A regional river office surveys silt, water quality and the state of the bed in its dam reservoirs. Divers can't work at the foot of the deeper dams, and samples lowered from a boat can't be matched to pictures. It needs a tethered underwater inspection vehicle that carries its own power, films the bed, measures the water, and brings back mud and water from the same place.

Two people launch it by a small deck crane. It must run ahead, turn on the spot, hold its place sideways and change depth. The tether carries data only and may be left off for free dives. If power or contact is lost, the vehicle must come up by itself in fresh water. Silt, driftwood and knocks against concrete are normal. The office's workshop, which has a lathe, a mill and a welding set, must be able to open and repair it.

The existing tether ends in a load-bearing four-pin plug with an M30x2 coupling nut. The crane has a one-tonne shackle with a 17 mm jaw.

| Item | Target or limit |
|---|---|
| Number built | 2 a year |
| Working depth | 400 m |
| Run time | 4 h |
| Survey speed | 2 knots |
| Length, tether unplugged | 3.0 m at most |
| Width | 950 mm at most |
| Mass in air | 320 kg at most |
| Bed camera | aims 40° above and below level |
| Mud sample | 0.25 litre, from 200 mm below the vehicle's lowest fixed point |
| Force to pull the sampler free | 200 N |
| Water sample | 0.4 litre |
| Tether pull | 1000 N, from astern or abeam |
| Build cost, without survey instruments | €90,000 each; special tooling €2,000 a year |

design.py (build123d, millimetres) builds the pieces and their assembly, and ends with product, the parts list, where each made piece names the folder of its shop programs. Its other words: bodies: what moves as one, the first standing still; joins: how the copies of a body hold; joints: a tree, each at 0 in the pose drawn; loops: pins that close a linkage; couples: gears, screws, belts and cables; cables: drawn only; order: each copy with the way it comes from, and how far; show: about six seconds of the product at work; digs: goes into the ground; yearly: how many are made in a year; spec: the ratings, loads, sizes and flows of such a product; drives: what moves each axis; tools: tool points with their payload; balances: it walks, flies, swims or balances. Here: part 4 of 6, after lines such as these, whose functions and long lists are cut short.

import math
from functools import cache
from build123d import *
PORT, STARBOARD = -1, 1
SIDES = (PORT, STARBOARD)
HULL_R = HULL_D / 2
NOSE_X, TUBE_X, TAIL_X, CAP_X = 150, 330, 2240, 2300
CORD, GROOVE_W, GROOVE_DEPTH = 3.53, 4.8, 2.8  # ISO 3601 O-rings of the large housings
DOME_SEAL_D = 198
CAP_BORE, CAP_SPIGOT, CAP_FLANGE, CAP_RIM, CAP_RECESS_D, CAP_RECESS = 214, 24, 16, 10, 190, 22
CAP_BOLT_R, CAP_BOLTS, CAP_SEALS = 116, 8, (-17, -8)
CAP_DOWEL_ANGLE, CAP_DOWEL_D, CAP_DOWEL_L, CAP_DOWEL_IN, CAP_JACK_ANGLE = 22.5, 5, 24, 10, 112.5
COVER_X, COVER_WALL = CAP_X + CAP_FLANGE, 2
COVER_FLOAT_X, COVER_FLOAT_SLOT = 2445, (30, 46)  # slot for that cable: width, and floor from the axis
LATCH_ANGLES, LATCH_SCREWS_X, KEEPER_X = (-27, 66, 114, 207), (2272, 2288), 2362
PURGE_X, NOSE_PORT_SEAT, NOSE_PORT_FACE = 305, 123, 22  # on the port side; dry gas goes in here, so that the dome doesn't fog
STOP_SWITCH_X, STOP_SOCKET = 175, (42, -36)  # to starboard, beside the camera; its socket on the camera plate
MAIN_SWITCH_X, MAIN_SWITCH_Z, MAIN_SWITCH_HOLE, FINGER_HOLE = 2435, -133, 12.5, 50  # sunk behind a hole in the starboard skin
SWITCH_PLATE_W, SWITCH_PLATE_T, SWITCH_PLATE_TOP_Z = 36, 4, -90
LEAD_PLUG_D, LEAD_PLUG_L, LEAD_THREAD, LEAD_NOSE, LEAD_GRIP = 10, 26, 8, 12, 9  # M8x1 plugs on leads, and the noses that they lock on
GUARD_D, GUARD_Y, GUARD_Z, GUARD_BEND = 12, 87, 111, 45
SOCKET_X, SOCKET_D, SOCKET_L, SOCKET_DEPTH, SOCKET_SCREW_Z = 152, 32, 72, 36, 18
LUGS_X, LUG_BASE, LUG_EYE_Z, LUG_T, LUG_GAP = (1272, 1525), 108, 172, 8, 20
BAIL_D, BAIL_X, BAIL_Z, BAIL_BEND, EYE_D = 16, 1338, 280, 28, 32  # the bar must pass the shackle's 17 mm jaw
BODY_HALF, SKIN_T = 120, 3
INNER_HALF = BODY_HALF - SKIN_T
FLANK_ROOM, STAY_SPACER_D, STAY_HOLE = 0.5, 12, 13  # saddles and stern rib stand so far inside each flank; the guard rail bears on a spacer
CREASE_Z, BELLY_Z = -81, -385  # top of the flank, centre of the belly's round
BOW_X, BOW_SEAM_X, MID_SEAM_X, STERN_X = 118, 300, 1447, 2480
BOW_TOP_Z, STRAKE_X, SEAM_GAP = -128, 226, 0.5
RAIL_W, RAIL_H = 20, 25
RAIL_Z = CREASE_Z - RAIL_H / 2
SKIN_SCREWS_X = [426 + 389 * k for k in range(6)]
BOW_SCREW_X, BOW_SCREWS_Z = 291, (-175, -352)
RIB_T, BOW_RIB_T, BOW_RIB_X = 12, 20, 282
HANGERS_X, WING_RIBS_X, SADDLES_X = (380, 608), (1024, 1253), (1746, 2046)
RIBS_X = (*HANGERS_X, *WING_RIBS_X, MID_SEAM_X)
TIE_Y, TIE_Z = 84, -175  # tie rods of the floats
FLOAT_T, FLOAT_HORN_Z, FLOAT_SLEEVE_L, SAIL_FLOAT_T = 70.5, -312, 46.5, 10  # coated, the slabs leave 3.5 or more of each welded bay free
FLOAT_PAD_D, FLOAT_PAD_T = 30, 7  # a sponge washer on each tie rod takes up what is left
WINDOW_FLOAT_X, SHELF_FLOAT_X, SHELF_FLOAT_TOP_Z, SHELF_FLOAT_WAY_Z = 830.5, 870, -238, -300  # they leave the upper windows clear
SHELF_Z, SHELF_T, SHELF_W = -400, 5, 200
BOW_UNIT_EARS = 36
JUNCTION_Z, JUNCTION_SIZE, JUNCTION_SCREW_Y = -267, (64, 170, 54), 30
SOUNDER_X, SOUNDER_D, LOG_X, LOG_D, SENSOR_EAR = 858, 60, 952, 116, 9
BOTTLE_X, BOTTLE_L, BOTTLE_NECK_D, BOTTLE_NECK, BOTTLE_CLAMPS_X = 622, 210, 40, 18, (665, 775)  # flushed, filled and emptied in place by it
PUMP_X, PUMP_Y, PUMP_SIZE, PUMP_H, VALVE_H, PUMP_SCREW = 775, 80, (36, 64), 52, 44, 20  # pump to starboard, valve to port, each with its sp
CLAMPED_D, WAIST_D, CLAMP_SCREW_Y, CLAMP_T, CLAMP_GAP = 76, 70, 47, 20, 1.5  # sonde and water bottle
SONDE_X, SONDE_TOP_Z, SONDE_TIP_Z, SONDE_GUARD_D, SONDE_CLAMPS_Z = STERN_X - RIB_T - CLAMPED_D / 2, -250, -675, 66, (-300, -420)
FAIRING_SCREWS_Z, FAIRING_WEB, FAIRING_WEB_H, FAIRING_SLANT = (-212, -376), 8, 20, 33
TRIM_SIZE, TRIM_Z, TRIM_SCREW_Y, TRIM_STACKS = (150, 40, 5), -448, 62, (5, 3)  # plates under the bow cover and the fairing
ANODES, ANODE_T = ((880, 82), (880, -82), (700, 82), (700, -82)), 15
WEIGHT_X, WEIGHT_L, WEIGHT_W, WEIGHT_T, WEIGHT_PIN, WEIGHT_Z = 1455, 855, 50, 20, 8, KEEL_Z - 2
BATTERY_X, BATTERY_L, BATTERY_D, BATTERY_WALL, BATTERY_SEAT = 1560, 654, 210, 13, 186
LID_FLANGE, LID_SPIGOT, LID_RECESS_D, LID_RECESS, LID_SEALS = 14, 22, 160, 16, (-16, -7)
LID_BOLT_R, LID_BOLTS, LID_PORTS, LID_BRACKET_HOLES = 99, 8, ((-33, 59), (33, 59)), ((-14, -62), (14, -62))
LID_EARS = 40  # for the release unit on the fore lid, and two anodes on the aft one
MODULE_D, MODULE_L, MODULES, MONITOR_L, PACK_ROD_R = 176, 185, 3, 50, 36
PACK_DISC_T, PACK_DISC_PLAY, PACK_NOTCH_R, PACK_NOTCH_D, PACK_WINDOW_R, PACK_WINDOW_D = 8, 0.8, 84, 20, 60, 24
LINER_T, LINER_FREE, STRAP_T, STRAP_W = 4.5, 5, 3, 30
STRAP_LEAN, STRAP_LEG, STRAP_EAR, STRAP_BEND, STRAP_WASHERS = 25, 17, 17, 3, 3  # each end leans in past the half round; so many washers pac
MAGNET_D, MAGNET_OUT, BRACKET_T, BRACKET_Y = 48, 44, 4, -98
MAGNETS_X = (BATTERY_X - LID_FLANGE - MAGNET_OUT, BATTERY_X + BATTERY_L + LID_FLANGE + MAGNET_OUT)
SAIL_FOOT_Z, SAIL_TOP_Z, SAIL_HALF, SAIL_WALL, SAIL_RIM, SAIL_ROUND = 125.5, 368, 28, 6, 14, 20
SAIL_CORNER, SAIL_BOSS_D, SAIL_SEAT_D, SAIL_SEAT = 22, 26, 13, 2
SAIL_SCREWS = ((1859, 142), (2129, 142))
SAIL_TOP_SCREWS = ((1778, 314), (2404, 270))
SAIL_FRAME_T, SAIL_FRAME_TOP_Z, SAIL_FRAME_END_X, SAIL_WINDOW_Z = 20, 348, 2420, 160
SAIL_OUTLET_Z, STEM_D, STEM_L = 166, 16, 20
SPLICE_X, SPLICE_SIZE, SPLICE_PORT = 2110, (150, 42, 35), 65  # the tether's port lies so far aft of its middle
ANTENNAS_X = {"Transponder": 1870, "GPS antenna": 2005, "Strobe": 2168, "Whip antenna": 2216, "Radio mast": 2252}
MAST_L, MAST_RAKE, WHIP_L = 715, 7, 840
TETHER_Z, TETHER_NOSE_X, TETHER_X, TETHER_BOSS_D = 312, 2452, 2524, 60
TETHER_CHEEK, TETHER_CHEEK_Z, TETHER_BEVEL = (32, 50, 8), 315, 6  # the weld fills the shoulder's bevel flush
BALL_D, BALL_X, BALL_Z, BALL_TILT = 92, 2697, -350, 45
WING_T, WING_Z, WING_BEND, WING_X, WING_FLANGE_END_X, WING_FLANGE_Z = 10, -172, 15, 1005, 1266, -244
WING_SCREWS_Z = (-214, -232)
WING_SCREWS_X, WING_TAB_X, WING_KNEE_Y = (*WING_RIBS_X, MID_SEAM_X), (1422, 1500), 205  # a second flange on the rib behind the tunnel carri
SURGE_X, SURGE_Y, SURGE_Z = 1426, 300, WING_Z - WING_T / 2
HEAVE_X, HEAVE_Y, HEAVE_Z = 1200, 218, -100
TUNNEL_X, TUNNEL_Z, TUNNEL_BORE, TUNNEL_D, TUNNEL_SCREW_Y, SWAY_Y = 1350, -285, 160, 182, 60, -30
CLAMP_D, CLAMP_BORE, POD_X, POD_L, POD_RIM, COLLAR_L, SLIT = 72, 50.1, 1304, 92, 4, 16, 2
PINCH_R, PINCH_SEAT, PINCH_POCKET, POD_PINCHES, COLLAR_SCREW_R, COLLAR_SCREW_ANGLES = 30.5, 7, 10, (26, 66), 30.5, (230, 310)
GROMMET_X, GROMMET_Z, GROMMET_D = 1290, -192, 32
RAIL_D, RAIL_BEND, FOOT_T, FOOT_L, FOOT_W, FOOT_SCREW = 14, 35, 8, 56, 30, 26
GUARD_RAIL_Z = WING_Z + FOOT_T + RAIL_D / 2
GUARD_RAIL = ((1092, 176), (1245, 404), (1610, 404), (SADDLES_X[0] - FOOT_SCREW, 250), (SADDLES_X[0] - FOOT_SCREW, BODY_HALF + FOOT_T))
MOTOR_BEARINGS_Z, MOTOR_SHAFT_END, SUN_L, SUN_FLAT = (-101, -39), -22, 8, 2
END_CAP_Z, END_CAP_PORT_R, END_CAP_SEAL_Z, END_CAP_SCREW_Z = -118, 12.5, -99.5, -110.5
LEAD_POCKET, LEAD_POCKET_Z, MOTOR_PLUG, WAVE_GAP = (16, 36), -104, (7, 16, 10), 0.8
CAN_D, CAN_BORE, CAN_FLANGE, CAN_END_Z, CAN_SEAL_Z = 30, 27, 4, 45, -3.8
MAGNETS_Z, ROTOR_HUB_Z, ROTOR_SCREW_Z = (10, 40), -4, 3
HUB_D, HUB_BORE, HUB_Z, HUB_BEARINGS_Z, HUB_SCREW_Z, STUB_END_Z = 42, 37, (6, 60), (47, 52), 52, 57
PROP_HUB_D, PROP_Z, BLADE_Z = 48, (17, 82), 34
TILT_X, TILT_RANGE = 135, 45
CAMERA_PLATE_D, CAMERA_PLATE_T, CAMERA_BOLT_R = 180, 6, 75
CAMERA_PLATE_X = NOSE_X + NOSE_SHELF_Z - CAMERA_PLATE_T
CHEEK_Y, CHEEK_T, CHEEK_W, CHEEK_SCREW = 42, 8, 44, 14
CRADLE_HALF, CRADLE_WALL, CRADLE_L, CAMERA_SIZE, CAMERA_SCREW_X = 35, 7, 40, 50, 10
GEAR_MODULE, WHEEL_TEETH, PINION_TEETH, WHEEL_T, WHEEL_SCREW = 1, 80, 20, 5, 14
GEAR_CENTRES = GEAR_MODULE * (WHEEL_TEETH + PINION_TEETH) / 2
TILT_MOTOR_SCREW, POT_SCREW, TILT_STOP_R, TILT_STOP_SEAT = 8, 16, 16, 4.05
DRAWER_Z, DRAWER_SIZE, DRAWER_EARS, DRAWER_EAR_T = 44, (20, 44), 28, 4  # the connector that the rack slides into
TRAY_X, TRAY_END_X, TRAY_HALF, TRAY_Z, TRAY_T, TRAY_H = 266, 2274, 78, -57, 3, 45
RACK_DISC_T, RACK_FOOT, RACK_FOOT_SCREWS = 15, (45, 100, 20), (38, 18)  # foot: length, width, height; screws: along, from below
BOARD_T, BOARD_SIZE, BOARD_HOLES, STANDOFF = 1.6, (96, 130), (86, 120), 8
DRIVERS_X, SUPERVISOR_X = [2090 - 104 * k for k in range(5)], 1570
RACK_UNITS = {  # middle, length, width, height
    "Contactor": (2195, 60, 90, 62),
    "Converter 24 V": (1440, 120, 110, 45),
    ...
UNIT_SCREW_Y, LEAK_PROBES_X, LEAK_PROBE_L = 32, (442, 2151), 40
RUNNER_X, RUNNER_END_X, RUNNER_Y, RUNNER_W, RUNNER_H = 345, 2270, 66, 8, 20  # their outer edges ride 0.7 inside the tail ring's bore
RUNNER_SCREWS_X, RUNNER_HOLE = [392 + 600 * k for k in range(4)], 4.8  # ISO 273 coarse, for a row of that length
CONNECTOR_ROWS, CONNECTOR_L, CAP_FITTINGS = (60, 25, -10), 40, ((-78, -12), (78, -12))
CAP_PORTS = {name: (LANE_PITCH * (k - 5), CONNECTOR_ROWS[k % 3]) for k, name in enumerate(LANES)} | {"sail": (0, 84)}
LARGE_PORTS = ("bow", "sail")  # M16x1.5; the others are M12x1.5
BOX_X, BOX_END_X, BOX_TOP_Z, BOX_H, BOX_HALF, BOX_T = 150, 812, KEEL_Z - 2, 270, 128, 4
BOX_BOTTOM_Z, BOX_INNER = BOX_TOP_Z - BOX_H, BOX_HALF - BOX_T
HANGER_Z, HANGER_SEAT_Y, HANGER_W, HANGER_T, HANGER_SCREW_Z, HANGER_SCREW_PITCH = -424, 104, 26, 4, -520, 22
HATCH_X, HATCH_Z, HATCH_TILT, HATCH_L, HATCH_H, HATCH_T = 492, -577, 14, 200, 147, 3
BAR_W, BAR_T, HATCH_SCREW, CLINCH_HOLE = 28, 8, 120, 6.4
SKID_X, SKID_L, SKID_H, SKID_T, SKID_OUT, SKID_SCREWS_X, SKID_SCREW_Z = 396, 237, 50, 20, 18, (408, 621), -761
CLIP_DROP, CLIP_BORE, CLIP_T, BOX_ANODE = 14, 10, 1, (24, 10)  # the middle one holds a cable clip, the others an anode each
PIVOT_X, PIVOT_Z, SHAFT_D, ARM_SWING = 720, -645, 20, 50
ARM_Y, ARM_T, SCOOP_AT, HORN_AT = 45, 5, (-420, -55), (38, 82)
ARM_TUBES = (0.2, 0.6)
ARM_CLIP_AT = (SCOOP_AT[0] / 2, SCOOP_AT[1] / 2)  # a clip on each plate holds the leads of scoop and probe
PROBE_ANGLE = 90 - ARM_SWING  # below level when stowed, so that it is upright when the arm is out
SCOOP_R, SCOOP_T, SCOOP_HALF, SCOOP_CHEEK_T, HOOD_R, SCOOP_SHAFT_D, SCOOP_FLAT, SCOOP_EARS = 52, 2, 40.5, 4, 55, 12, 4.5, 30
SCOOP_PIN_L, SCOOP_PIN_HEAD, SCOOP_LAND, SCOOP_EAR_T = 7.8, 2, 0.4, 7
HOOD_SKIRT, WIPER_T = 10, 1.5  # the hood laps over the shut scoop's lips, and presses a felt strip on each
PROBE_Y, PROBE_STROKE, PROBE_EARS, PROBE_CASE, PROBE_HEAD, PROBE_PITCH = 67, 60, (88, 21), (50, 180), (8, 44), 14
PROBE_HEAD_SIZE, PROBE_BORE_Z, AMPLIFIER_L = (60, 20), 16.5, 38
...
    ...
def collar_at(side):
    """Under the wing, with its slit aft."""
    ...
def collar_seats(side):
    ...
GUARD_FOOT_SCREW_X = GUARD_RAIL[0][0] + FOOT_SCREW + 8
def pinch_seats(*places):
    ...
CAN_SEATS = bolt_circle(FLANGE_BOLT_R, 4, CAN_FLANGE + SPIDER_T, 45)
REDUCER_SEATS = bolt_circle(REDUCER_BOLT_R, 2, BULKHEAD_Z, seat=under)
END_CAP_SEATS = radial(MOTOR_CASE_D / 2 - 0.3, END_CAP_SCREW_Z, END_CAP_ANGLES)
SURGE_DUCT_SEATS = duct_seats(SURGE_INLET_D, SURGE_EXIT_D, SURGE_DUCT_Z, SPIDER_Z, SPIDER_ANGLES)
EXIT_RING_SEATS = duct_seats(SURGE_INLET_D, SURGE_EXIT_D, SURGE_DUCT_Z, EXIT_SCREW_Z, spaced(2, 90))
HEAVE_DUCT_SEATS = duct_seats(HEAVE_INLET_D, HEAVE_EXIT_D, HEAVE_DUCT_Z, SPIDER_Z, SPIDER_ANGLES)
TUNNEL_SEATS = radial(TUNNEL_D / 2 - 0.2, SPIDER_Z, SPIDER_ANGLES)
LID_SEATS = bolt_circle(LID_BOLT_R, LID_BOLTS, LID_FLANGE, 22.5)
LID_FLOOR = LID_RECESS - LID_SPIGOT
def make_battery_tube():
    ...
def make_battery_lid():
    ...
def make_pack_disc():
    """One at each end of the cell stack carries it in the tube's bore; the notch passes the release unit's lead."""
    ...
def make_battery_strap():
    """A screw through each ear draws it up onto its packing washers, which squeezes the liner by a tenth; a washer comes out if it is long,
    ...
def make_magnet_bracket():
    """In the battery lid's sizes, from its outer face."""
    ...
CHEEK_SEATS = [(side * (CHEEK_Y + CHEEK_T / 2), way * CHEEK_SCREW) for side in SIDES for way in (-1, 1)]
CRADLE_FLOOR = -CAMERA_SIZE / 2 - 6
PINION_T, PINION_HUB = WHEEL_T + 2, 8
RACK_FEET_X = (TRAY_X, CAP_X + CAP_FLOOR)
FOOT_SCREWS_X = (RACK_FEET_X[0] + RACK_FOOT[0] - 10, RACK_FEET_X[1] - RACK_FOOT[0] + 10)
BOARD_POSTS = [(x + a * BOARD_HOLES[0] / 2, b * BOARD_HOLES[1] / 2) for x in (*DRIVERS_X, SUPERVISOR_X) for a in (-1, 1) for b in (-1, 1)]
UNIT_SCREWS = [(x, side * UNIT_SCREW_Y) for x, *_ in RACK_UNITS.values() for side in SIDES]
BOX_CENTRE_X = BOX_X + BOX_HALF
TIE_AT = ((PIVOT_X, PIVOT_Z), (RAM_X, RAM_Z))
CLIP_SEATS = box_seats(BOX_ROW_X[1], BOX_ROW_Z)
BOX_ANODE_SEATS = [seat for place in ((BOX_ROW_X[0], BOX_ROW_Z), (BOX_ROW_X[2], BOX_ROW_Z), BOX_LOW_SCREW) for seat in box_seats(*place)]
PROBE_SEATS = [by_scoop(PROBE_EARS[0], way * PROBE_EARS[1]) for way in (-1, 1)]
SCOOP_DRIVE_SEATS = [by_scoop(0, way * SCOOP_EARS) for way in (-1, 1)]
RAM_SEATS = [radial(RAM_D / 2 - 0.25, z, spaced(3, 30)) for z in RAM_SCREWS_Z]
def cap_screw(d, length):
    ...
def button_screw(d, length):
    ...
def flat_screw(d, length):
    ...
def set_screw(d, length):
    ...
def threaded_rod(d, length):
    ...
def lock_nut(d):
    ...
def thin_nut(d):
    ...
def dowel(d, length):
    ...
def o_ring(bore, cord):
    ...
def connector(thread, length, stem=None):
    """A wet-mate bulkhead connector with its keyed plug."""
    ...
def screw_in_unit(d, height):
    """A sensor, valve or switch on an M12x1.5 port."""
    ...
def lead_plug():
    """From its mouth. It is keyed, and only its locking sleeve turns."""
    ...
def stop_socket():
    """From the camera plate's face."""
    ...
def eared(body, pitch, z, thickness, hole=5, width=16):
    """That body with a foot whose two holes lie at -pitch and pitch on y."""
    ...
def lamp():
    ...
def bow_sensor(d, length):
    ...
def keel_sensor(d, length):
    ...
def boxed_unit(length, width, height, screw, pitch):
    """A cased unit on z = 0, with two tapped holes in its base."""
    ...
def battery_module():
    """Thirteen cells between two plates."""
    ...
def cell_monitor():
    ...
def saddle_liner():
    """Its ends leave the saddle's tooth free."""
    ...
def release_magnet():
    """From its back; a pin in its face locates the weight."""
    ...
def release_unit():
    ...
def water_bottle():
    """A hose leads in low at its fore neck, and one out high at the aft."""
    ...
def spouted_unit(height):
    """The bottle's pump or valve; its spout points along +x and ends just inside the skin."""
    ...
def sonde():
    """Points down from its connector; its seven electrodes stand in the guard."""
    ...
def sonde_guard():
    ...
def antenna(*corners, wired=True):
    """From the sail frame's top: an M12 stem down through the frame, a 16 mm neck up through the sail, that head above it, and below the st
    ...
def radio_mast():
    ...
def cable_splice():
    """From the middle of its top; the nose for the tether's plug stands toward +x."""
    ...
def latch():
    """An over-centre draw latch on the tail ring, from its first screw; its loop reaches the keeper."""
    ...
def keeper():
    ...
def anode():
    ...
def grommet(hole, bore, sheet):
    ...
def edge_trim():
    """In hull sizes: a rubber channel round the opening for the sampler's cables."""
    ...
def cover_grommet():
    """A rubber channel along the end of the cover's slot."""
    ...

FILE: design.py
@cache
def limit_switches():
    """A contactless potentiometer with a reed switch at each end, on a strip which the nut's magnet passes."""
    with BuildPart() as part:
        with BuildSketch(Plane.XZ.rotated((0, 0, 75))):
            with Locations((RAM_BORE / 2 - 0.03, RAM_BLOCK_Z[1] + 8)):
                Rectangle(3.5, RAM_GLAND_Z[0] - RAM_BLOCK_Z[1] - 9, align=(Align.MAX, Align.MIN))
        revolve(axis=Axis.Z, revolution_arc=30)
    return part.part


@cache
def scoop_actuator():
    with BuildPart() as part:
        add(eared(turned((0, 0), (44, 0), (44, 58, 3), (0, 58)), SCOOP_EARS, 0, SCOOP_EAR_T))
        with Locations(under()):
            drill(SCOOP_SHAFT_D + 0.1, 20)
    return part.part


@cache
def scoop_output():
    reach = ARM_Y + ARM_T - SCOOP_HALF
    with BuildPart() as part:
        add(turned((0, -reach), (SCOOP_SHAFT_D, -reach, 0.5), (SCOOP_SHAFT_D, 19.9), (0, 19.9)))
        with Locations((0, SCOOP_FLAT, -reach)):
            Box(SCOOP_SHAFT_D, 3, SCOOP_CHEEK_T + 0.2, align=(Align.CENTER, Align.MIN, Align.MIN), mode=Mode.SUBTRACT)
    return part.part


@cache
def scoop_wiper():
    """On the hood's skirt at +x; it is skived where the lip runs onto it."""
    back, face = HOOD_R - SCOOP_T, HOOD_R - SCOOP_T - WIPER_T
    with BuildPart() as part:
        extrude(outline((back, 0), (back, HOOD_SKIRT), (face, HOOD_SKIRT), (face, 2), (SCOOP_R + 0.2, 0)), ARM_Y - 0.2, both=True)
    return part.part


@cache
def probe_actuator():
    """z runs back along the probe's line from the scoop's axis; its foot lies on -y."""
    (front, rear), half = PROBE_CASE, PROBE_Y - ARM_Y - ARM_T
    with BuildPart() as part:
        add(turned((10.1, front), (30, front, 1), (30, rear, 2), (0, rear), (0, front + PROBE_STROKE + 18), (14.2, front + PROBE_STROKE + 18), (14.2, front + 12), (10.1, front + 12)))
        with Locations((0, -half, PROBE_EARS[0])):
            Box(2 * PROBE_EARS[1] + 14, 6, 18, align=(Align.CENTER, Align.MIN, Align.CENTER))
        with Locations(*[facing((way * PROBE_EARS[1], 6 - half, PROBE_EARS[0]), (0, 1, 0)) for way in (-1, 1)]):
            drill(CLEARANCE[5], 6)
    return part.part


def probe_rod():
    piston = PROBE_CASE[0] + 12 + PROBE_STROKE
    return turned((0, PROBE_HEAD[1] - 8), (6, PROBE_HEAD[1] - 8, 0.6), (6, PROBE_HEAD[1]), (10, PROBE_HEAD[1]), (10, piston), (14, piston), (14, piston + 6), (0, piston + 6))


def electrode():
    """Its sprung pin meets the amplifier."""
    pin = 4.45 - PROBE_BORE_Z
    return turned((0, pin), (2, pin), (2, -8), (8, -8, 0.6), (8, 0), (11, 0), (11, 10), (8, 10), (8, 42), (2, 50), (0, 50))


# ---------------------------------------------------------------- where each copy stands

HULL = up(0)
DOME, END_CAP, COVER, SAIL = fore(NOSE_X), aft(CAP_X), aft(COVER_X), beam(PORT, SAIL_ORIGIN[0], 0, SAIL_ORIGIN[1])
CAMERA, ARM, RAM = beam(PORT, TILT_X, 0, 0), beam(PORT, PIVOT_X, 0, PIVOT_Z), aft(RAM_X, 0, RAM_Z)
PINION = CAMERA * Pos(GEAR_CENTRES, 0, CRADLE_HALF - 1) * Rot(0, 0, 180 / PINION_TEETH)

SCOOP = ARM * Pos(*SCOOP_AT) * Rot(0, 0, PROBE_ANGLE + 90)
PROBE = ARM * facing((*SCOOP_AT, -PROBE_Y), (*polar(1, PROBE_ANGLE), 0), (*polar(1, PROBE_ANGLE - 90), 0))
TUNNEL = beam(PORT, TUNNEL_X, -SWAY_Y, TUNNEL_Z)
THRUSTERS = {
    "port surge": aft(SURGE_X, -SURGE_Y, SURGE_Z),
    "starboard surge": aft(SURGE_X, SURGE_Y, SURGE_Z) * Rot(0, 0, 180),
    "port heave": up(HEAVE_X, -HEAVE_Y, HEAVE_Z) * Rot(0, 0, 180),
    "starboard heave": up(HEAVE_X, HEAVE_Y, HEAVE_Z) * Rot(0, 0, 180),
    "sway": TUNNEL * Rot(0, 0, 90),
}
DRIVES = list(THRUSTERS.values())
SURGE, HEAVE = DRIVES[:2], DRIVES[2:4]
PODS = [aft(POD_X, -SURGE_Y, SURGE_Z) * Rot(0, 0, 180), fore(POD_X + POD_L, SURGE_Y, SURGE_Z) * Rot(0, 0, 180)]
LIDS = [aft(BATTERY_X + BATTERY_L, 0, BELLY_Z), fore(BATTERY_X, 0, BELLY_Z)]
PACK = LIDS[0] * under(z=LID_FLOOR) * Rot(0, 0, 180)
MODULES_Z = [MONITOR_L + PACK_DISC_T + MODULE_L * k for k in range(MODULES)]
PACK_L = MODULES_Z[-1] + MODULE_L + PACK_DISC_T
HATCHES = [beam(side, HATCH_X, BOX_HALF, HATCH_Z) * Rot(0, 0, side * HATCH_TILT) for side in SIDES]
SOCKETS = [aft(SOCKET_X, side * GUARD_Y, way * GUARD_Z) * Rot(0, 0, math.degrees(math.atan2(way * GUARD_Z, side * GUARD_Y))) for side in SIDES for way in (1, -1)]
RACK_FEET = [aft(RACK_FEET_X[0], 0, TRAY_Z + RACK_FOOT[2] / 2), fore(RACK_FEET_X[1], 0, TRAY_Z + RACK_FOOT[2] / 2)]
BOARD_Z = TRAY_Z - TRAY_T + STANDOFF
CAMERA_SIDES = (CAMERA, CAMERA * under())
ARM_SIDES = (ARM, ARM * under())
ARM_CLIPS = [ARM * facing((*ARM_CLIP_AT, way * (ARM_Y + ARM_T)), (0, 0, way), (0, -1, 0)) for way in (1, -1)]
CAN_END = under(END_CAP_PORT_R, 0, END_CAP_Z)
CAP_FACE = END_CAP * lift(CAP_FLANGE + CAP_RIM)
MAIN_SWITCH = beam(STARBOARD, MAIN_SWITCH_X, INNER_HALF - RAIL_W, MAIN_SWITCH_Z)
SPLICE_TOP_Z, STEM_PLUGS_Z = SAIL_WINDOW_Z + SPLICE_SIZE[2], SAIL_FRAME_TOP_Z - STEM_L - LEAD_NOSE + LEAD_GRIP
LID_EAR_SEATS = bolt_circle(LID_EARS, 2, LID_FLANGE)
HORN = ARM * Pos(*HORN_AT)
NOSE_SAG = BOX_INNER - math.sqrt(BOX_INNER**2 - (BOX_ANODE[0] / 2 - 1) ** 2)  # an anode in the box's round nose lies on its rim
PROBE_BORE = PROBE * facing((0, 0, PROBE_HEAD[0] + PROBE_BORE_Z), (1, 0, 0), (0, 0, 1))
FLOAT_SLEEVE_X = SADDLES_X[1] + RIB_T / 2 + 3 * FLOAT_T
STERN_FLOAT_X = FLOAT_SLEEVE_X + FLOAT_SLEEVE_L
TIE_NUTS_X = (HANGERS_X[0] - RIB_T / 2, WING_RIBS_X[1] + RIB_T / 2, MID_SEAM_X - RIB_T / 2, STERN_FLOAT_X + FLOAT_T + 2)
TIE_OVER, FORE_TIE_L, AFT_TIE_L = 12, 910, 970
FAIRING_FLOATS_Z = [FAIRING_SCREWS_Z[k] + FAIRING_WEB_H / 2 + 0.5 + FLOAT_T * n for k, n in ((0, 0), (1, 0), (1, 1))]
TRIM_SEATS = (fore(BOW_RIB_X, 0, TRIM_Z), aft(STERN_X, 0, TRIM_Z))
DRAWER_HALVES = (aft(CAMERA_PLATE_X + CAMERA_PLATE_T, 0, DRAWER_Z) * Rot(0, 0, 90), fore(TRAY_X - RACK_DISC_T, 0, DRAWER_Z) * Rot(0, 0, 90))
RACK_FOOT_SEATS = [Pos(side * RACK_FOOT_SCREWS[0], 0, RACK_FOOT[0]) for side in SIDES]
HANGER_SCREWS = [(x + way * HANGER_SCREW_PITCH / 2, HANGER_SCREW_Z) for x in HANGERS_X for way in (-1, 1)]
BALL = up(BALL_X, 0, BALL_Z) * Rot(0, 90 + BALL_TILT, 0)


def each(frames, *seats):
    return [frame * seat for frame in frames for seat in seats]


def both_sides(y, *places):
    """Seats that face outboard, y out from the middle, at each (x, z)."""
    return [beam(side, x, y, z) for side in SIDES for x, z in places]


def slabs(rib_x, count):
    """Face to face, aft of that rib."""
    return [aft(rib_x + RIB_T / 2 + FLOAT_T * k) for k in range(count)]


def ties(place, x):
    return [place(x, side * TIE_Y, TIE_Z) for side in SIDES]


at = {
    # pressure hull and frame
    "Guard socket": SOCKETS,
    "Guard hoop": [beam(PORT, 0, -side * GUARD_Y, 0) for side in SIDES],
    "Guard screw": each(SOCKETS, *radial(SOCKET_D / 2, SOCKET_SCREW_Z, [0])),
    "Dome screw": each([DOME], *DOME_SEATS),
    "Cap seal": each([END_CAP], *map(lift, CAP_SEALS)),
    "Cap screw": each([END_CAP], *CAP_SEATS),
    "Cap connector": [CAP_FACE * Pos(*port) for name, port in SMALL_PORTS.items() if name not in ("battery", *THRUSTERS)],
    "Thruster connector": [CAP_FACE * Pos(*CAP_PORTS[name]) for name in THRUSTERS],
    **{f"{name.capitalize()} connector": [CAP_FACE * Pos(*CAP_PORTS[name])] for name in LARGE_PORTS},
    "Depth sensor": [CAP_FACE * Pos(*CAP_FITTINGS[0])],
    "Vent plug": [CAP_FACE * Pos(*CAP_FITTINGS[1]), LIDS[1] * Pos(*LID_PORTS[1], LID_FLANGE)],
    "Purge plug": [beam(PORT, PURGE_X, NOSE_PORT_SEAT, 0)],
    "Stop switch": [beam(STARBOARD, STOP_SWITCH_X, NOSE_PORT_SEAT, 0)],
    "Stop plug": [fore(CAMERA_PLATE_X - LEAD_NOSE + LEAD_GRIP, *STOP_SOCKET)],
    "Latch": each([aft(0)], *radial(HULL_R, LATCH_SCREWS_X[0], LATCH_ANGLES)),
    "Latch screw": each([aft(0)], *[seat for x in LATCH_SCREWS_X for seat in radial(HULL_R + 3, x, LATCH_ANGLES)]),
    "Keeper": each([aft(0)], *radial(HULL_R, KEEPER_X, LATCH_ANGLES)),
    "Keeper screw": each([aft(0)], *radial(HULL_R + 2, KEEPER_X, LATCH_ANGLES)),
    "Keeper nut": [aft(0) * seat * under() for seat in radial(HULL_R - COVER_WALL - 0.06, KEEPER_X, LATCH_ANGLES)],
    "Lifting lug": both_sides(LUG_GAP / 2, *[(x, LUG_EYE_Z) for x in LUGS_X]),
    "Bail eye": [beam(PORT, x, 0, LUG_EYE_Z) for x in LUGS_X],
    "Bail bolt": [beam(PORT, x, LUG_GAP / 2 + LUG_T, LUG_EYE_Z) for x in LUGS_X],
    "Bail nut": [beam(STARBOARD, x, LUG_GAP / 2 + LUG_T, LUG_EYE_Z) for x in LUGS_X],
    "Rib": [fore(x + RIB_T / 2) if x < TUNNEL_X else aft(x - RIB_T / 2) for x in RIBS_X],
    "Saddle": [aft(x - RIB_T / 2) for x in SADDLES_X],
    "Rail": [beam(PORT, STRAKE_X, -side * (INNER_HALF - RAIL_W / 2), RAIL_Z) for side in SIDES],
    # floats
    "Full float": slabs(HANGERS_X[0], 3) + slabs(WING_RIBS_X[0], 3) + [aft(STERN_FLOAT_X)],
    "Keel float": [aft(WING_RIBS_X[1] + RIB_T / 2), fore(MID_SEAM_X - RIB_T / 2)],
    "Sonde float": [fore(STERN_X - RIB_T), aft(STERN_X - RIB_T - FLOAT_T)],
    "Sail float": [SAIL * lift(z) for z in (SAIL_HALF - SAIL_WALL - SAIL_FLOAT_T, SAIL_WALL - SAIL_HALF)],
    "Top float": slabs(HANGERS_X[1], 3) + slabs(MID_SEAM_X, 4) + slabs(SADDLES_X[0], 4) + slabs(SADDLES_X[1], 3),
    "Float pad": ties(fore, WINDOW_FLOAT_X) + [pad for x in (HANGERS_X[1], WING_RIBS_X[1], *SADDLES_X) for pad in ties(fore, x - RIB_T / 2)],
    "Fairing float": [up(STERN_X, 0, z) for z in FAIRING_FLOATS_Z],
    "Trim weight": [seat * lift(TRIM_SIZE[2] * k) for seat, count in zip(TRIM_SEATS, TRIM_STACKS) for k in range(count)],
    **{name: [seat * Pos(side * TRIM_SCREW_Y, 0, TRIM_SIZE[2] * count) for side in SIDES] for name, seat, count in zip(("Bow trim screw", "Trim screw"), TRIM_SEATS, TRIM_STACKS)},
    "Float sleeve": ties(aft, FLOAT_SLEEVE_X),
    "Window sleeve": ties(fore, SHELF_END_X),
    "Fore tie rod": ties(fore, TIE_NUTS_X[0] - TIE_OVER),
    "Aft tie rod": ties(aft, TIE_NUTS_X[3] + TIE_OVER),
    "Tie washer": ties(fore, TIE_NUTS_X[3]),
    "Tie nut": ties(fore, TIE_NUTS_X[0]) + ties(aft, TIE_NUTS_X[1]) + ties(fore, TIE_NUTS_X[2]) + ties(aft, TIE_NUTS_X[3]),
    # skins
    "Skin screw": both_sides(BODY_HALF, *[(x, RAIL_Z) for x in SKIN_SCREWS_X]),
    "Bow washer": both_sides(BODY_HALF, *[(BOW_SCREW_X, z) for z in BOW_SCREWS_Z]),
    "Bow screw": both_sides(BODY_HALF + WASHER_T, *[(BOW_SCREW_X, z) for z in BOW_SCREWS_Z]),
    "Fairing washer": [aft(STERN_X + FAIRING_WEB, 0, z) for z in FAIRING_SCREWS_Z],
    "Fairing screw": [aft(STERN_X + FAIRING_WEB + WASHER_T, 0, z) for z in FAIRING_SCREWS_Z],
    "Grommet": both_sides(BODY_HALF, (GROMMET_X, GROMMET_Z)),
    # instruments
    "Lamp": [fore(BOW_RIB_X, *place) for place in BOW_UNITS[:2]],
    "Bow unit screw": [fore(BOW_RIB_X - 6, y, z + way * BOW_UNIT_EARS) for y, z in BOW_UNITS for way in (-1, 1)],
    "Junction screw": [fore(BOW_RIB_X, side * JUNCTION_SCREW_Y, JUNCTION_Z) for side in SIDES],
    "Keel sensor screw": [down(x, y, SHELF_Z - SHELF_T - 6) for x, y in SENSOR_SEATS],
    "Anode": [down(x, y, SHELF_Z - SHELF_T) for x, y in ANODES] + [LIDS[0] * seat * Rot(0, 0, 90) for seat in LID_EAR_SEATS],
    "Anode screw": [down(x, y, SHELF_Z - SHELF_T - ANODE_T) for x, y in ANODES],
    "Pump screw": [down(x, y, SHELF_Z - SHELF_T) for x, y in PUMP_SEATS],
    "Instrument clamp": [aft(x - CLAMP_T / 2, 0, SHELF_Z) for x in BOTTLE_CLAMPS_X] + [up(STERN_X - RIB_T, 0, z - CLAMP_T / 2) * Rot(0, 0, 90) for z in SONDE_CLAMPS_Z],
    "Bottle clamp screw": [down(x, side * CLAMP_SCREW_Y, SHELF_Z - SHELF_T) for x in BOTTLE_CLAMPS_X for side in SIDES],
    "Sonde clamp screw": [aft(STERN_X, side * CLAMP_SCREW_Y, z) for z in SONDE_CLAMPS_Z for side in SIDES],
    # battery
    "Battery lid": LIDS,
    "Lid seal": each(LIDS, *map(lift, LID_SEALS)),
    "Lid screw": each(LIDS, *LID_SEATS),
    "Battery connector": [LIDS[k] * Pos(*LID_PORTS[n], LID_FLANGE) for k, n in ((0, 0), (0, 1), (1, 0))] + [CAP_FACE * Pos(*CAP_PORTS["battery"])],
    "Battery module": each([PACK], *map(lift, MODULES_Z)),
    "Pack disc": each([PACK], lift(MONITOR_L), lift(PACK_L - PACK_DISC_T)),
    "Pack rod": each([PACK], *bolt_circle(PACK_ROD_R, 3, PACK_L + 15, 90)),
    "Pack washer": each([PACK], *bolt_circle(PACK_ROD_R, 3, PACK_L, 90)),
    "Pack nut": each([PACK], *bolt_circle(PACK_ROD_R, 3, PACK_L + WASHER_T, 90)),
    "Lid anode screw": each([LIDS[0] * lift(ANODE_T)], *LID_EAR_SEATS),
    "Release unit screw": each([LIDS[1] * lift(6)], *LID_EAR_SEATS),
    "Magnet bracket": each(LIDS, lift(LID_FLANGE)),
    "Bracket screw": each(LIDS, *[Pos(*hole, LID_FLANGE + BRACKET_T) for hole in LID_BRACKET_HOLES]),
    "Release magnet": [down(x, 0, BELLY_Z + BRACKET_Y) for x in MAGNETS_X[::-1]],
    "Magnet screw": [up(x, 0, BELLY_Z + BRACKET_Y + BRACKET_T) for x in MAGNETS_X[::-1]],
    "Saddle liner": [aft(x, 0, BELLY_Z) for x in SADDLES_X],
    "Battery strap": [aft(x, 0, BELLY_Z) for x in SADDLES_X],
    "Strap screw": each([aft(x, 0, BELLY_Z) for x in SADDLES_X], *strap_seats(STRAP_LEG - STRAP_T)),
    "Strap washer": [seat for k in range(STRAP_WASHERS) for seat in each([aft(x, 0, BELLY_Z) for x in SADDLES_X], *strap_seats(STRAP_LEG + (k + 1) * WASHER_T))],
    # sail
    "Tether cheek": both_sides(SAIL_FRAME_T / 2, (SAIL_FRAME_END_X - TETHER_CHEEK[0] / 2, TETHER_CHEEK_Z)),
    "Sail washer": both_sides(SAIL_HALF - SAIL_SEAT, *SAIL_SCREWS),
    "Sail screw": both_sides(SAIL_HALF - SAIL_SEAT + WASHER_T, *SAIL_SCREWS),
    "Sail top screw": both_sides(SAIL_HALF, *SAIL_TOP_SCREWS),
    **{name: [up(x, 0, SAIL_FRAME_TOP_Z)] for name, x in ANTENNAS_X.items()},
    "Line sleeve": [BALL * lift(BALL_D / 2), BALL * under(z=-BALL_D / 2)],
    "Antenna plug": [down(ANTENNAS_X[name], 0, STEM_PLUGS_Z) for name in ("GPS antenna", "Whip antenna", "Radio mast")],
    "Sail plug": [down(ANTENNAS_X["Transponder"], 0, STEM_PLUGS_Z), up(SPLICE_X + SPLICE_PORT, 0, SPLICE_TOP_Z + LEAD_NOSE - LEAD_GRIP)],
    # wings
    "Wing screw": both_sides(BODY_HALF + WING_T, *[(x, z) for x in WING_SCREWS_X for z in WING_SCREWS_Z]),
    "Surge pod": PODS,
    "Heave collar": [collar_at(side) for side in SIDES],
    "Collar screw": [seat for side in SIDES for seat in collar_seats(side)],
    "Pinch screw": each(PODS, *pinch_seats(*POD_PINCHES)) + each([collar_at(side) for side in SIDES], *pinch_seats(COLLAR_L / 2)),
    "Guard rail": [down(GUARD_RAIL[0][0], -GUARD_RAIL[0][1], GUARD_RAIL_Z), up(*GUARD_RAIL[0], GUARD_RAIL_Z)],
    "Rail foot": [place for side in SIDES for place in (up(GUARD_FOOT_SCREW_X, side * GUARD_RAIL[0][1], WING_Z), beam(side, SADDLES_X[0], BODY_HALF, GUARD_RAIL_Z) * Rot(0, 0, 90 + 90 * side))],
    "Rail screw": [up(GUARD_FOOT_SCREW_X, side * GUARD_RAIL[0][1], WING_Z + FOOT_T) for side in SIDES],
    "Stay spacer": both_sides(INNER_HALF - FLANK_ROOM, (SADDLES_X[0], GUARD_RAIL_Z)),
    "Rail stay screw": both_sides(BODY_HALF + FOOT_T, (SADDLES_X[0], GUARD_RAIL_Z)),
    # thrusters
    **{name: DRIVES for name in ("Motor housing", "Motor cap", "Motor stator", "Motor rotor", "Hall ring", "Motor shaft", "Reducer case", "Reducer sun", "Reducer carrier", "Coupling rotor",
                                 "Inner magnet ring", "Sealing can", "Propeller hub", "Outer magnet ring", "PTFE ring", "Wave washer")},
    **{f"Motor bearing {ring} ring": each(DRIVES, *map(lift, MOTOR_BEARINGS_Z)) for ring in ("inner", "outer")},
    **{f"Hub bearing {ring} ring": each(DRIVES, *map(lift, HUB_BEARINGS_Z)) for ring in ("inner", "outer")},
    "Motor cap seal": each(DRIVES, lift(END_CAP_SEAL_Z)),
    "Motor cap screw": each(DRIVES, *END_CAP_SEATS),
    "Motor plug": each(DRIVES, Pos(END_CAP_PORT_R, 0, LEAD_POCKET_Z)),
    "Can seal": each(DRIVES, lift(CAN_SEAL_Z)),
    "Reducer screw": each(DRIVES, *REDUCER_SEATS),
    "Rotor screw": each(DRIVES, *radial(11.5, ROTOR_SCREW_Z, [0])),
    "Can screw": each(DRIVES, *CAN_SEATS),
    "Hub washer": each(DRIVES, lift(STUB_END_Z)),
    "Hub screw": each(DRIVES, lift(STUB_END_Z + 1.2)),
    "Propeller screw": each(DRIVES, *radial(PROP_HUB_D / 2, HUB_SCREW_Z, spaced(2, 45))),
    "Surge connector": each(SURGE, CAN_END),
    "Thruster elbow": [*each(HEAVE, CAN_END * Rot(0, 0, 180)), DRIVES[4] * CAN_END],
    "Elbow connector": [RAM * radial(RAM_PORT_SEAT, RAM_PORT_Z, RAM_PORTS)[0] * Rot(0, 0, 180), PROBE_BORE * lift(PROBE_HEAD_SIZE[0] / 2)],
    "Surge spider": each(SURGE, lift(CAN_FLANGE)),
    "Heave spider": each(HEAVE, lift(CAN_FLANGE)),
    "Sway spider": [DRIVES[4] * lift(CAN_FLANGE)],
    "Surge duct": SURGE,
    "Exit ring": SURGE,
    "Heave duct": HEAVE,
    "Surge duct screw": each(SURGE, *SURGE_DUCT_SEATS),
    "Exit ring screw": each(SURGE, *EXIT_RING_SEATS),
    "Heave duct screw": each(HEAVE, *HEAVE_DUCT_SEATS),
    "Tunnel spider screw": each([TUNNEL], *TUNNEL_SEATS),
    "Tunnel screw": [place(TUNNEL_X + way * (TUNNEL_D / 2 + RIB_T), side * TUNNEL_SCREW_Y, TUNNEL_Z) for place, way in ((fore, -1), (aft, 1)) for side in SIDES],
    # camera head
    "Camera plate screw": each([fore(CAMERA_PLATE_X)], *bolt_circle(CAMERA_BOLT_R, 4, 0, 45)),
    "Tilt cheek": each(CAMERA_SIDES, lift(CHEEK_Y)),
    "Cheek screw": [aft(CAMERA_PLATE_X + CAMERA_PLATE_T, *seat) for seat in CHEEK_SEATS],
    **{f"Tilt bearing {ring} ring": each(CAMERA_SIDES, lift(CHEEK_Y)) for ring in ("inner", "outer")},
    "Trunnion": each(CAMERA_SIDES, lift(CRADLE_HALF)),
    "Camera screw": [down(TILT_X + way * CAMERA_SCREW_X, 0, CRADLE_FLOOR) for way in (-1, 1)],
    "Wheel screw": [CAMERA * Pos(way * WHEEL_SCREW, 0, CRADLE_HALF + WHEEL_T) for way in (-1, 1)],
    "Tilt motor screw": [CAMERA * under(GEAR_CENTRES, way * TILT_MOTOR_SCREW, CHEEK_Y) for way in (-1, 1)],
    "Pinion screw": [PINION * radial(6.5, -PINION_HUB / 2, [90])[0]],
    "Potentiometer screw": [CAMERA * under(way * POT_SCREW, 0, -CHEEK_Y - CHEEK_T - 2) for way in (-1, 1)],
    # rack
    "Rack foot": RACK_FEET,
    "Rack disc screw": each(RACK_FEET[:1], *RACK_FOOT_SEATS),
    "Rack foot screw": each(RACK_FEET[1:], *RACK_FOOT_SEATS),
    "Drawer screw": each(DRAWER_HALVES, *[Pos(0, way * DRAWER_EARS, DRAWER_EAR_T) for way in (-1, 1)]),
    "Tray screw": [down(x, side * RACK_FOOT_SCREWS[1], TRAY_Z - TRAY_T) for x in FOOT_SCREWS_X for side in SIDES] + [down(*place, TRAY_Z - TRAY_T) for place in UNIT_SCREWS],
    "Rack runner": [up(RUNNER_X, side * RUNNER_Y, TRAY_Z - TRAY_T) for side in SIDES],
    "Runner screw": [up(x, side * RUNNER_Y, TRAY_Z) for side in SIDES for x in RUNNER_SCREWS_X],
    "Leak probe": [down(x, 0, TRAY_Z - TRAY_T) for x in LEAK_PROBES_X],
    "Standoff": [up(*post, TRAY_Z - TRAY_T) for post in BOARD_POSTS],
    "Board screw": [up(*post, BOARD_Z + BOARD_T) for post in BOARD_POSTS],
    "Driver board": [up(x, 0, BOARD_Z) for x in DRIVERS_X],
    **{name: [up(x, 0, TRAY_Z)] for name, (x, *_) in RACK_UNITS.items()},
    # sampler box
    "Hanger": both_sides(BODY_HALF, *[(x, HANGER_Z) for x in HANGERS_X]),
    "Hanger spacer": both_sides(HANGER_SEAT_Y, *[(x, HANGER_Z) for x in HANGERS_X]),
    "Hanger bolt": both_sides(BODY_HALF + HANGER_T, *[(x, HANGER_Z) for x in HANGERS_X]),
    "Hanger screw": both_sides(BOX_HALF, *HANGER_SCREWS),
    "Hanger nut": each(both_sides(BODY_HALF, *HANGER_SCREWS), under()),
    "Hatch nut": each(HATCHES, under(z=-BOX_T), under(0, -HATCH_SCREW, -BOX_T)),
    "Hatch": HATCHES,
    "Hatch bar": each(HATCHES, lift(HATCH_T)),
    "Hatch bar screw": each(HATCHES, lift(HATCH_T + BAR_T)),
    "Hatch screw": each(HATCHES, Pos(0, -HATCH_SCREW, HATCH_T)),
    "Skid": both_sides(BOX_INNER, (SKID_X + SKID_L / 2, BOX_BOTTOM_Z - SKID_OUT + SKID_H / 2)),
    "Skid screw": both_sides(BOX_HALF, *[(x, SKID_SCREW_Z) for x in SKID_SCREWS_X]),
    "Box anode": [HULL * seat * under(z=-BOX_T - (NOSE_SAG if seat.position.X < BOX_CENTRE_X else 0)) for seat in BOX_ANODE_SEATS],
    "Box anode screw": each([HULL], *BOX_ANODE_SEATS),
    "Cable clip": [*each(each([HULL], *CLIP_SEATS), under(z=-BOX_T)), *ARM_CLIPS],
    "Arm clip screw": each(ARM_CLIPS, lift(CLIP_T)),
    "Clip screw": each([HULL], *CLIP_SEATS),
    "Clip nut": each(each([HULL], *CLIP_SEATS), under(z=-BOX_T - CLIP_T)),
    "Cross shaft": [beam(PORT, x, 0, z) for x, z in TIE_AT],
    "Shaft screw": both_sides(BOX_HALF, *TIE_AT),
    "Ram sleeve": both_sides(RAM_TAIL_D / 2 + 0.5, (RAM_X, RAM_Z)),
    # mud arm and ram
    "Arm plate": [ARM * lift(ARM_Y), ARM * lift(-ARM_Y - ARM_T)],
    "Arm tube": [ARM * Pos(share * SCOOP_AT[0], share * SCOOP_AT[1]) for share in ARM_TUBES],
    "Pivot bush": each(ARM_SIDES, lift(ARM_Y + ARM_T)),
    "Scoop bush": [SCOOP * lift(ARM_Y), SCOOP * under(z=-ARM_Y)],
    "Scoop wiper": [SCOOP, SCOOP * Rot(0, 180, 0)],
    "Horn sleeve": [HORN * lift(ROD_EYE_D / 2 + 0.5), HORN * under(z=-ROD_EYE_D / 2 - 0.5)],
    "Scoop drive screw": [ARM * Pos(*seat, ARM_Y + ARM_T + SCOOP_EAR_T) for seat in SCOOP_DRIVE_SEATS],
    "Probe drive screw": [ARM * under(*seat, -ARM_Y - ARM_T - 6) for seat in PROBE_SEATS],
    "Scoop pin": [SCOOP * under(z=-SCOOP_HALF - SCOOP_CHEEK_T)],
    "Compensator": [RAM * radial(RAM_PORT_SEAT, RAM_PORT_Z, RAM_PORTS)[1]],
    "Horn screw": [ARM * under(*HORN_AT, -ARM_Y - ARM_T - 1.9)],
    "Electrode": [PROBE * under(k * PROBE_PITCH, 0, PROBE_HEAD[0]) for k in (-1, 0, 1)],
    **{f"Ram bearing {ring} ring": each([RAM], *map(lift, RAM_BEARINGS_Z)) for ring in ("inner", "outer")},
    "Ram seal": each([RAM], *map(lift, RAM_SEALS_Z)),
    "Rod seal": each([RAM], *map(lift, ROD_SEALS_Z)),
    "Ram screw": each([RAM], *RAM_SEATS[0], *RAM_SEATS[1]),
    "Coupling screw": each([RAM], *radial(RAM_COUPLING_D / 2 - 0.5, RAM_COUPLING_SCREW_Z, [90])),
    "Ram motor screw": each([RAM], *bolt_circle(RAM_BOLT_R, 2, RAM_BLOCK_Z[1])),
}

if __name__ == "__main__":
    assembly = Compound(children=[
        aft(TUBE_X) * make_hull_tube(),  # Hull tube-1
        aft(NOSE_X) * make_nose_ring(),  # Nose ring-1
        aft(TAIL_X) * make_tail_ring(),  # Tail ring-1
        DOME * make_dome(),  # Dome-1
        DOME * make_dome_retainer(),  # Dome retainer-1
        aft(NOSE_X + GROOVE_DEPTH - CORD / 2) * o_ring(DOME_SEAL_D, CORD),  # Dome seal-1
        *[p * cap_screw(5, 30) for p in at["Dome screw"]],  # Dome screw

        *[p * make_guard_socket() for p in at["Guard socket"]],  # Guard socket
        *[p * make_guard_hoop() for p in at["Guard hoop"]],  # Guard hoop
        *[p * set_screw(6, 10) for p in at["Guard screw"]],  # Guard screw
        at["Purge plug"][0] * screw_in_unit(14, 9),  # Purge plug-1
        at["Stop switch"][0] * screw_in_unit(14, 9),  # Stop switch-1
        at["Stop plug"][0] * lead_plug(),  # Stop plug-1
        fore(CAMERA_PLATE_X, *STOP_SOCKET) * stop_socket(),  # Stop socket-1
        END_CAP * make_end_cap(),  # End cap-1
        *[p * o_ring(CAP_BORE - 2 * GROOVE_DEPTH, CORD) for p in at["Cap seal"]],  # Cap seal
        *[p * cap_screw(6, 40) for p in at["Cap screw"]],  # Cap screw
        *[p * connector(12, CONNECTOR_L) for p in at["Cap connector"]],  # Cap connector
        *[p * connector(12, CONNECTOR_L) for p in at["Thruster connector"]],  # Thruster connector
        at["Bow connector"][0] * connector(16, CONNECTOR_L),  # Bow connector-1
        at["Sail connector"][0] * connector(16, CONNECTOR_L),  # Sail connector-1
        END_CAP * Pos(*CAP_DOWEL, -CAP_DOWEL_IN) * dowel(CAP_DOWEL_D, CAP_DOWEL_L),  # Cap dowel-1
        at["Depth sensor"][0] * screw_in_unit(16, 30),  # Depth sensor-1
        *[p * screw_in_unit(12, 14) for p in at["Vent plug"]],  # Vent plug
        COVER * make_stern_cover(),  # Stern cover-1
        aft(COVER_FLOAT_X) * make_cover_float(),  # Cover float-1
        COVER * cover_grommet(),  # Cover grommet-1
        *[p * latch() for p in at["Latch"]],  # Latch
        *[p * button_screw(4, 10) for p in at["Latch screw"]],  # Latch screw
        *[p * keeper() for p in at["Keeper"]],  # Keeper
        *[p * button_screw(4, 10) for p in at["Keeper screw"]],  # Keeper screw
        *[p * lock_nut(4) for p in at["Keeper nut"]],  # Keeper nut
        *[p * make_lifting_lug() for p in at["Lifting lug"]],  # Lifting lug
        beam(PORT, BAIL_X, 0, BAIL_Z) * make_bail(),  # Bail-1
        *[p * make_bail_eye() for p in at["Bail eye"]],  # Bail eye
        *[p * cap_screw(12, 55) for p in at["Bail bolt"]],  # Bail bolt
        *[p * lock_nut(12) for p in at["Bail nut"]],  # Bail nut
        aft(BOW_RIB_X) * make_bow_rib(),  # Bow rib-1
        *[p * make_rib() for p in at["Rib"]],  # Rib
        *[p * make_saddle() for p in at["Saddle"]],  # Saddle
        aft(STERN_X - RIB_T) * make_stern_rib(),  # Stern rib-1
        *[p * make_rail() for p in at["Rail"]],  # Rail
        up(SHELF_X, 0, SHELF_Z - SHELF_T) * make_shelf(),  # Shelf-1
        *[p * make_full_float() for p in at["Full float"]],  # Full float
        *[p * make_top_float() for p in at["Top float"]],  # Top float
        aft(WINDOW_FLOAT_X) * make_window_float(),  # Window float-1
        aft(SHELF_FLOAT_X) * make_shelf_float(),  # Shelf float-1
        *[p * make_window_sleeve() for p in at["Window sleeve"]],  # Window sleeve
        *[p * make_keel_float() for p in at["Keel float"]],  # Keel float
        *[p * make_sonde_float() for p in at["Sonde float"]],  # Sonde float
        *[p * make_sail_float() for p in at["Sail float"]],  # Sail float
        *[p * make_fairing_float() for p in at["Fairing float"]],  # Fairing float
        *[p * make_trim_weight() for p in at["Trim weight"]],  # Trim weight
        *[p * cap_screw(6, 25) for p in at["Trim screw"]],  # Trim screw
        *[p * cap_screw(6, 40) for p in at["Bow trim screw"]],  # Bow trim screw
        *[p * make_float_sleeve() for p in at["Float sleeve"]],  # Float sleeve
        *[p * sleeve(FLOAT_PAD_D, CLEARANCE[8], 0, FLOAT_PAD_T) for p in at["Float pad"]],  # Float pad
        *[p * threaded_rod(8, FORE_TIE_L) for p in at["Fore tie rod"]],  # Fore tie rod
        *[p * threaded_rod(8, AFT_TIE_L) for p in at["Aft tie rod"]],  # Aft tie rod
        *[p * sleeve(24, 8.4, 0, 2) for p in at["Tie washer"]],  # Tie washer
        *[p * lock_nut(8) for p in at["Tie nut"]],  # Tie nut
        HULL * make_fore_skin(),  # Fore skin-1
        HULL * make_aft_skin(),  # Aft skin-1
        MAIN_SWITCH * lift(-SWITCH_PLATE_T) * make_switch_plate(),  # Switch plate-1
        MAIN_SWITCH * screw_in_unit(26, 18),  # Main switch-1
        MAIN_SWITCH * under(z=-SWITCH_PLATE_T) * thin_nut(12),  # Main switch nut-1
        *[p * button_screw(6, 16) for p in at["Skin screw"]],  # Skin screw
        *[p * grommet(GROMMET_D, 24, SKIN_T) for p in at["Grommet"]],  # Grommet
        HULL * edge_trim(),  # Edge trim-1
        up(BOW_CENTRE_X, 0, BELLY_Z) * make_bow_cover(),  # Bow cover-1
        *[p * button_screw(6, 16) for p in at["Bow screw"]],  # Bow screw
        *[p * sleeve(12, 6.4, 0, WASHER_T) for p in at["Bow washer"]],  # Bow washer
        *[p * sleeve(16, 8.4, 0, WASHER_T) for p in at["Fairing washer"]],  # Fairing washer
        up(STERN_X, 0, BELLY_Z) * Rot(0, 0, 180) * Rot(0, FAIRING_SLANT, 0) * make_stern_fairing(),  # Stern fairing-1
        *[p * cap_screw(8, 20) for p in at["Fairing screw"]],  # Fairing screw
        up(WEIGHT_X, 0, WEIGHT_Z) * make_drop_weight(),  # Drop weight-1
        *[p * lamp() for p in at["Lamp"]],  # Lamp
        fore(BOW_RIB_X, *BOW_UNITS[2]) * bow_sensor(58, 100),  # Microscope camera-1
        fore(BOW_RIB_X, *BOW_UNITS[3]) * bow_sensor(58, 90),  # Obstacle sounder-1
        *[p * cap_screw(5, 16) for p in at["Bow unit screw"]],  # Bow unit screw
        aft(BOW_RIB_X + BOW_RIB_T, 0, JUNCTION_Z) * Rot(0, 0, 90) * boxed_unit(*JUNCTION_SIZE[::-1], 6, JUNCTION_SCREW_Y),  # Junction box-1
        *[p * cap_screw(6, 30) for p in at["Junction screw"]],  # Junction screw
        down(SOUNDER_X, 0, SHELF_Z - SHELF_T) * keel_sensor(SOUNDER_D, 92),  # Terrain sounder-1
        down(LOG_X, 0, SHELF_Z - SHELF_T) * keel_sensor(LOG_D, 84),  # Doppler log-1
        *[p * cap_screw(5, 12) for p in at["Keel sensor screw"]],  # Keel sensor screw
        *[p * anode() for p in at["Anode"]],  # Anode
        *[p * cap_screw(5, 20) for p in at["Anode screw"]],  # Anode screw
        aft(BOTTLE_X, 0, SHELF_Z + CLAMPED_D / 2) * water_bottle(),  # Water bottle-1
        up(PUMP_X, PUMP_Y, SHELF_Z) * Rot(0, 0, 90) * spouted_unit(PUMP_H),  # Sample pump-1
        up(PUMP_X, -PUMP_Y, SHELF_Z) * Rot(0, 0, -90) * spouted_unit(VALVE_H),  # Sample valve-1
        *[p * cap_screw(5, 12) for p in at["Pump screw"]],  # Pump screw
        down(SONDE_X, 0, SONDE_TOP_Z) * sonde(),  # Water sonde-1
        down(SONDE_X, 0, SONDE_TOP_Z) * sonde_guard(),  # Sonde guard-1
        *[p * make_instrument_clamp() for p in at["Instrument clamp"]],  # Instrument clamp
        *[p * cap_screw(6, 25) for p in at["Bottle clamp screw"]],  # Bottle clamp screw
        *[p * cap_screw(6, 30) for p in at["Sonde clamp screw"]],  # Sonde clamp screw
        aft(BATTERY_X, 0, BELLY_Z) * make_battery_tube(),  # Battery tube-1
        *[p * make_battery_lid() for p in at["Battery lid"]],  # Battery lid
        *[p * o_ring(BATTERY_SEAT - 2 * GROOVE_DEPTH, CORD) for p in at["Lid seal"]],  # Lid seal
        *[p * cap_screw(5, 25) for p in at["Lid screw"]],  # Lid screw
        *[p * connector(12, CONNECTOR_L) for p in at["Battery connector"]],  # Battery connector
        PACK * cell_monitor(),  # Cell monitor-1
        *[p * battery_module() for p in at["Battery module"]],  # Battery module
        *[p * threaded_rod(6, PACK_L + 25) for p in at["Pack rod"]],  # Pack rod
        *[p * make_pack_disc() for p in at["Pack disc"]],  # Pack disc
        *[p * sleeve(18, 6.4, 0, WASHER_T) for p in at["Pack washer"]],  # Pack washer
        *[p * lock_nut(6) for p in at["Pack nut"]],  # Pack nut
        *[p * cap_screw(5, 25) for p in at["Lid anode screw"]],  # Lid anode screw
        LIDS[1] * lift(LID_FLANGE) * Rot(0, 0, 90) * release_unit(),  # Release unit-1
        *[p * cap_screw(5, 16) for p in at["Release unit screw"]],  # Release unit screw
        *[p * make_magnet_bracket() for p in at["Magnet bracket"]],  # Magnet bracket
        *[p * cap_screw(6, 12) for p in at["Bracket screw"]],  # Bracket screw
        *[p * release_magnet() for p in at["Release magnet"]],  # Release magnet
        *[p * cap_screw(6, 12) for p in at["Magnet screw"]],  # Magnet screw
        *[p * saddle_liner() for p in at["Saddle liner"]],  # Saddle liner
        *[p * make_battery_strap() for p in at["Battery strap"]],  # Battery strap
        *[p * cap_screw(6, 20) for p in at["Strap screw"]],  # Strap screw
        *[p * sleeve(12, 6.4, 0, WASHER_T) for p in at["Strap washer"]],  # Strap washer
        SAIL * make_sail_frame(),  # Sail frame-1
        SAIL * make_port_sail_half(),  # Port sail half-1
        SAIL * Rot(0, 180, 0) * make_starboard_sail_half(),  # Starboard sail half-1
        *[p * button_screw(6, 25) for p in at["Sail screw"]],  # Sail screw
        *[p * sleeve(12, 6.4, 0, WASHER_T) for p in at["Sail washer"]],  # Sail washer
        *[p * flat_screw(6, 25) for p in at["Sail top screw"]],  # Sail top screw
        at["Transponder"][0] * antenna((96, 0, 2), (96, 22, 5), (0, 22)),  # Transponder-1
        at["GPS antenna"][0] * antenna((30, 0), (30, 12), (22, 16), (22, 84), (76, 86, 2), (76, 98), (44, 118, -20), (0, 118)),  # GPS antenna-1
        at["Strobe"][0] * antenna((38, 0), (38, 30), (34, 30), (34, 66, -14), (0, 66), wired=False),  # Strobe-1
        at["Whip antenna"][0] * antenna((24, 0), (24, 14), (10, 30), (4, 50), (4, WHIP_L), (0, WHIP_L)),  # Whip antenna-1
        at["Radio mast"][0] * radio_mast(),  # Radio mast-1
        up(SPLICE_X, 0, SPLICE_TOP_Z) * cable_splice(),  # Cable splice-1
        *[p * lead_plug() for p in at["Antenna plug"]],  # Antenna plug
        *[p * lead_plug() for p in at["Sail plug"]],  # Sail plug
        *[p * make_tether_cheek() for p in at["Tether cheek"]],  # Tether cheek
        aft(SAIL_FRAME_END_X, 0, TETHER_Z) * make_tether_socket(),  # Tether socket-1
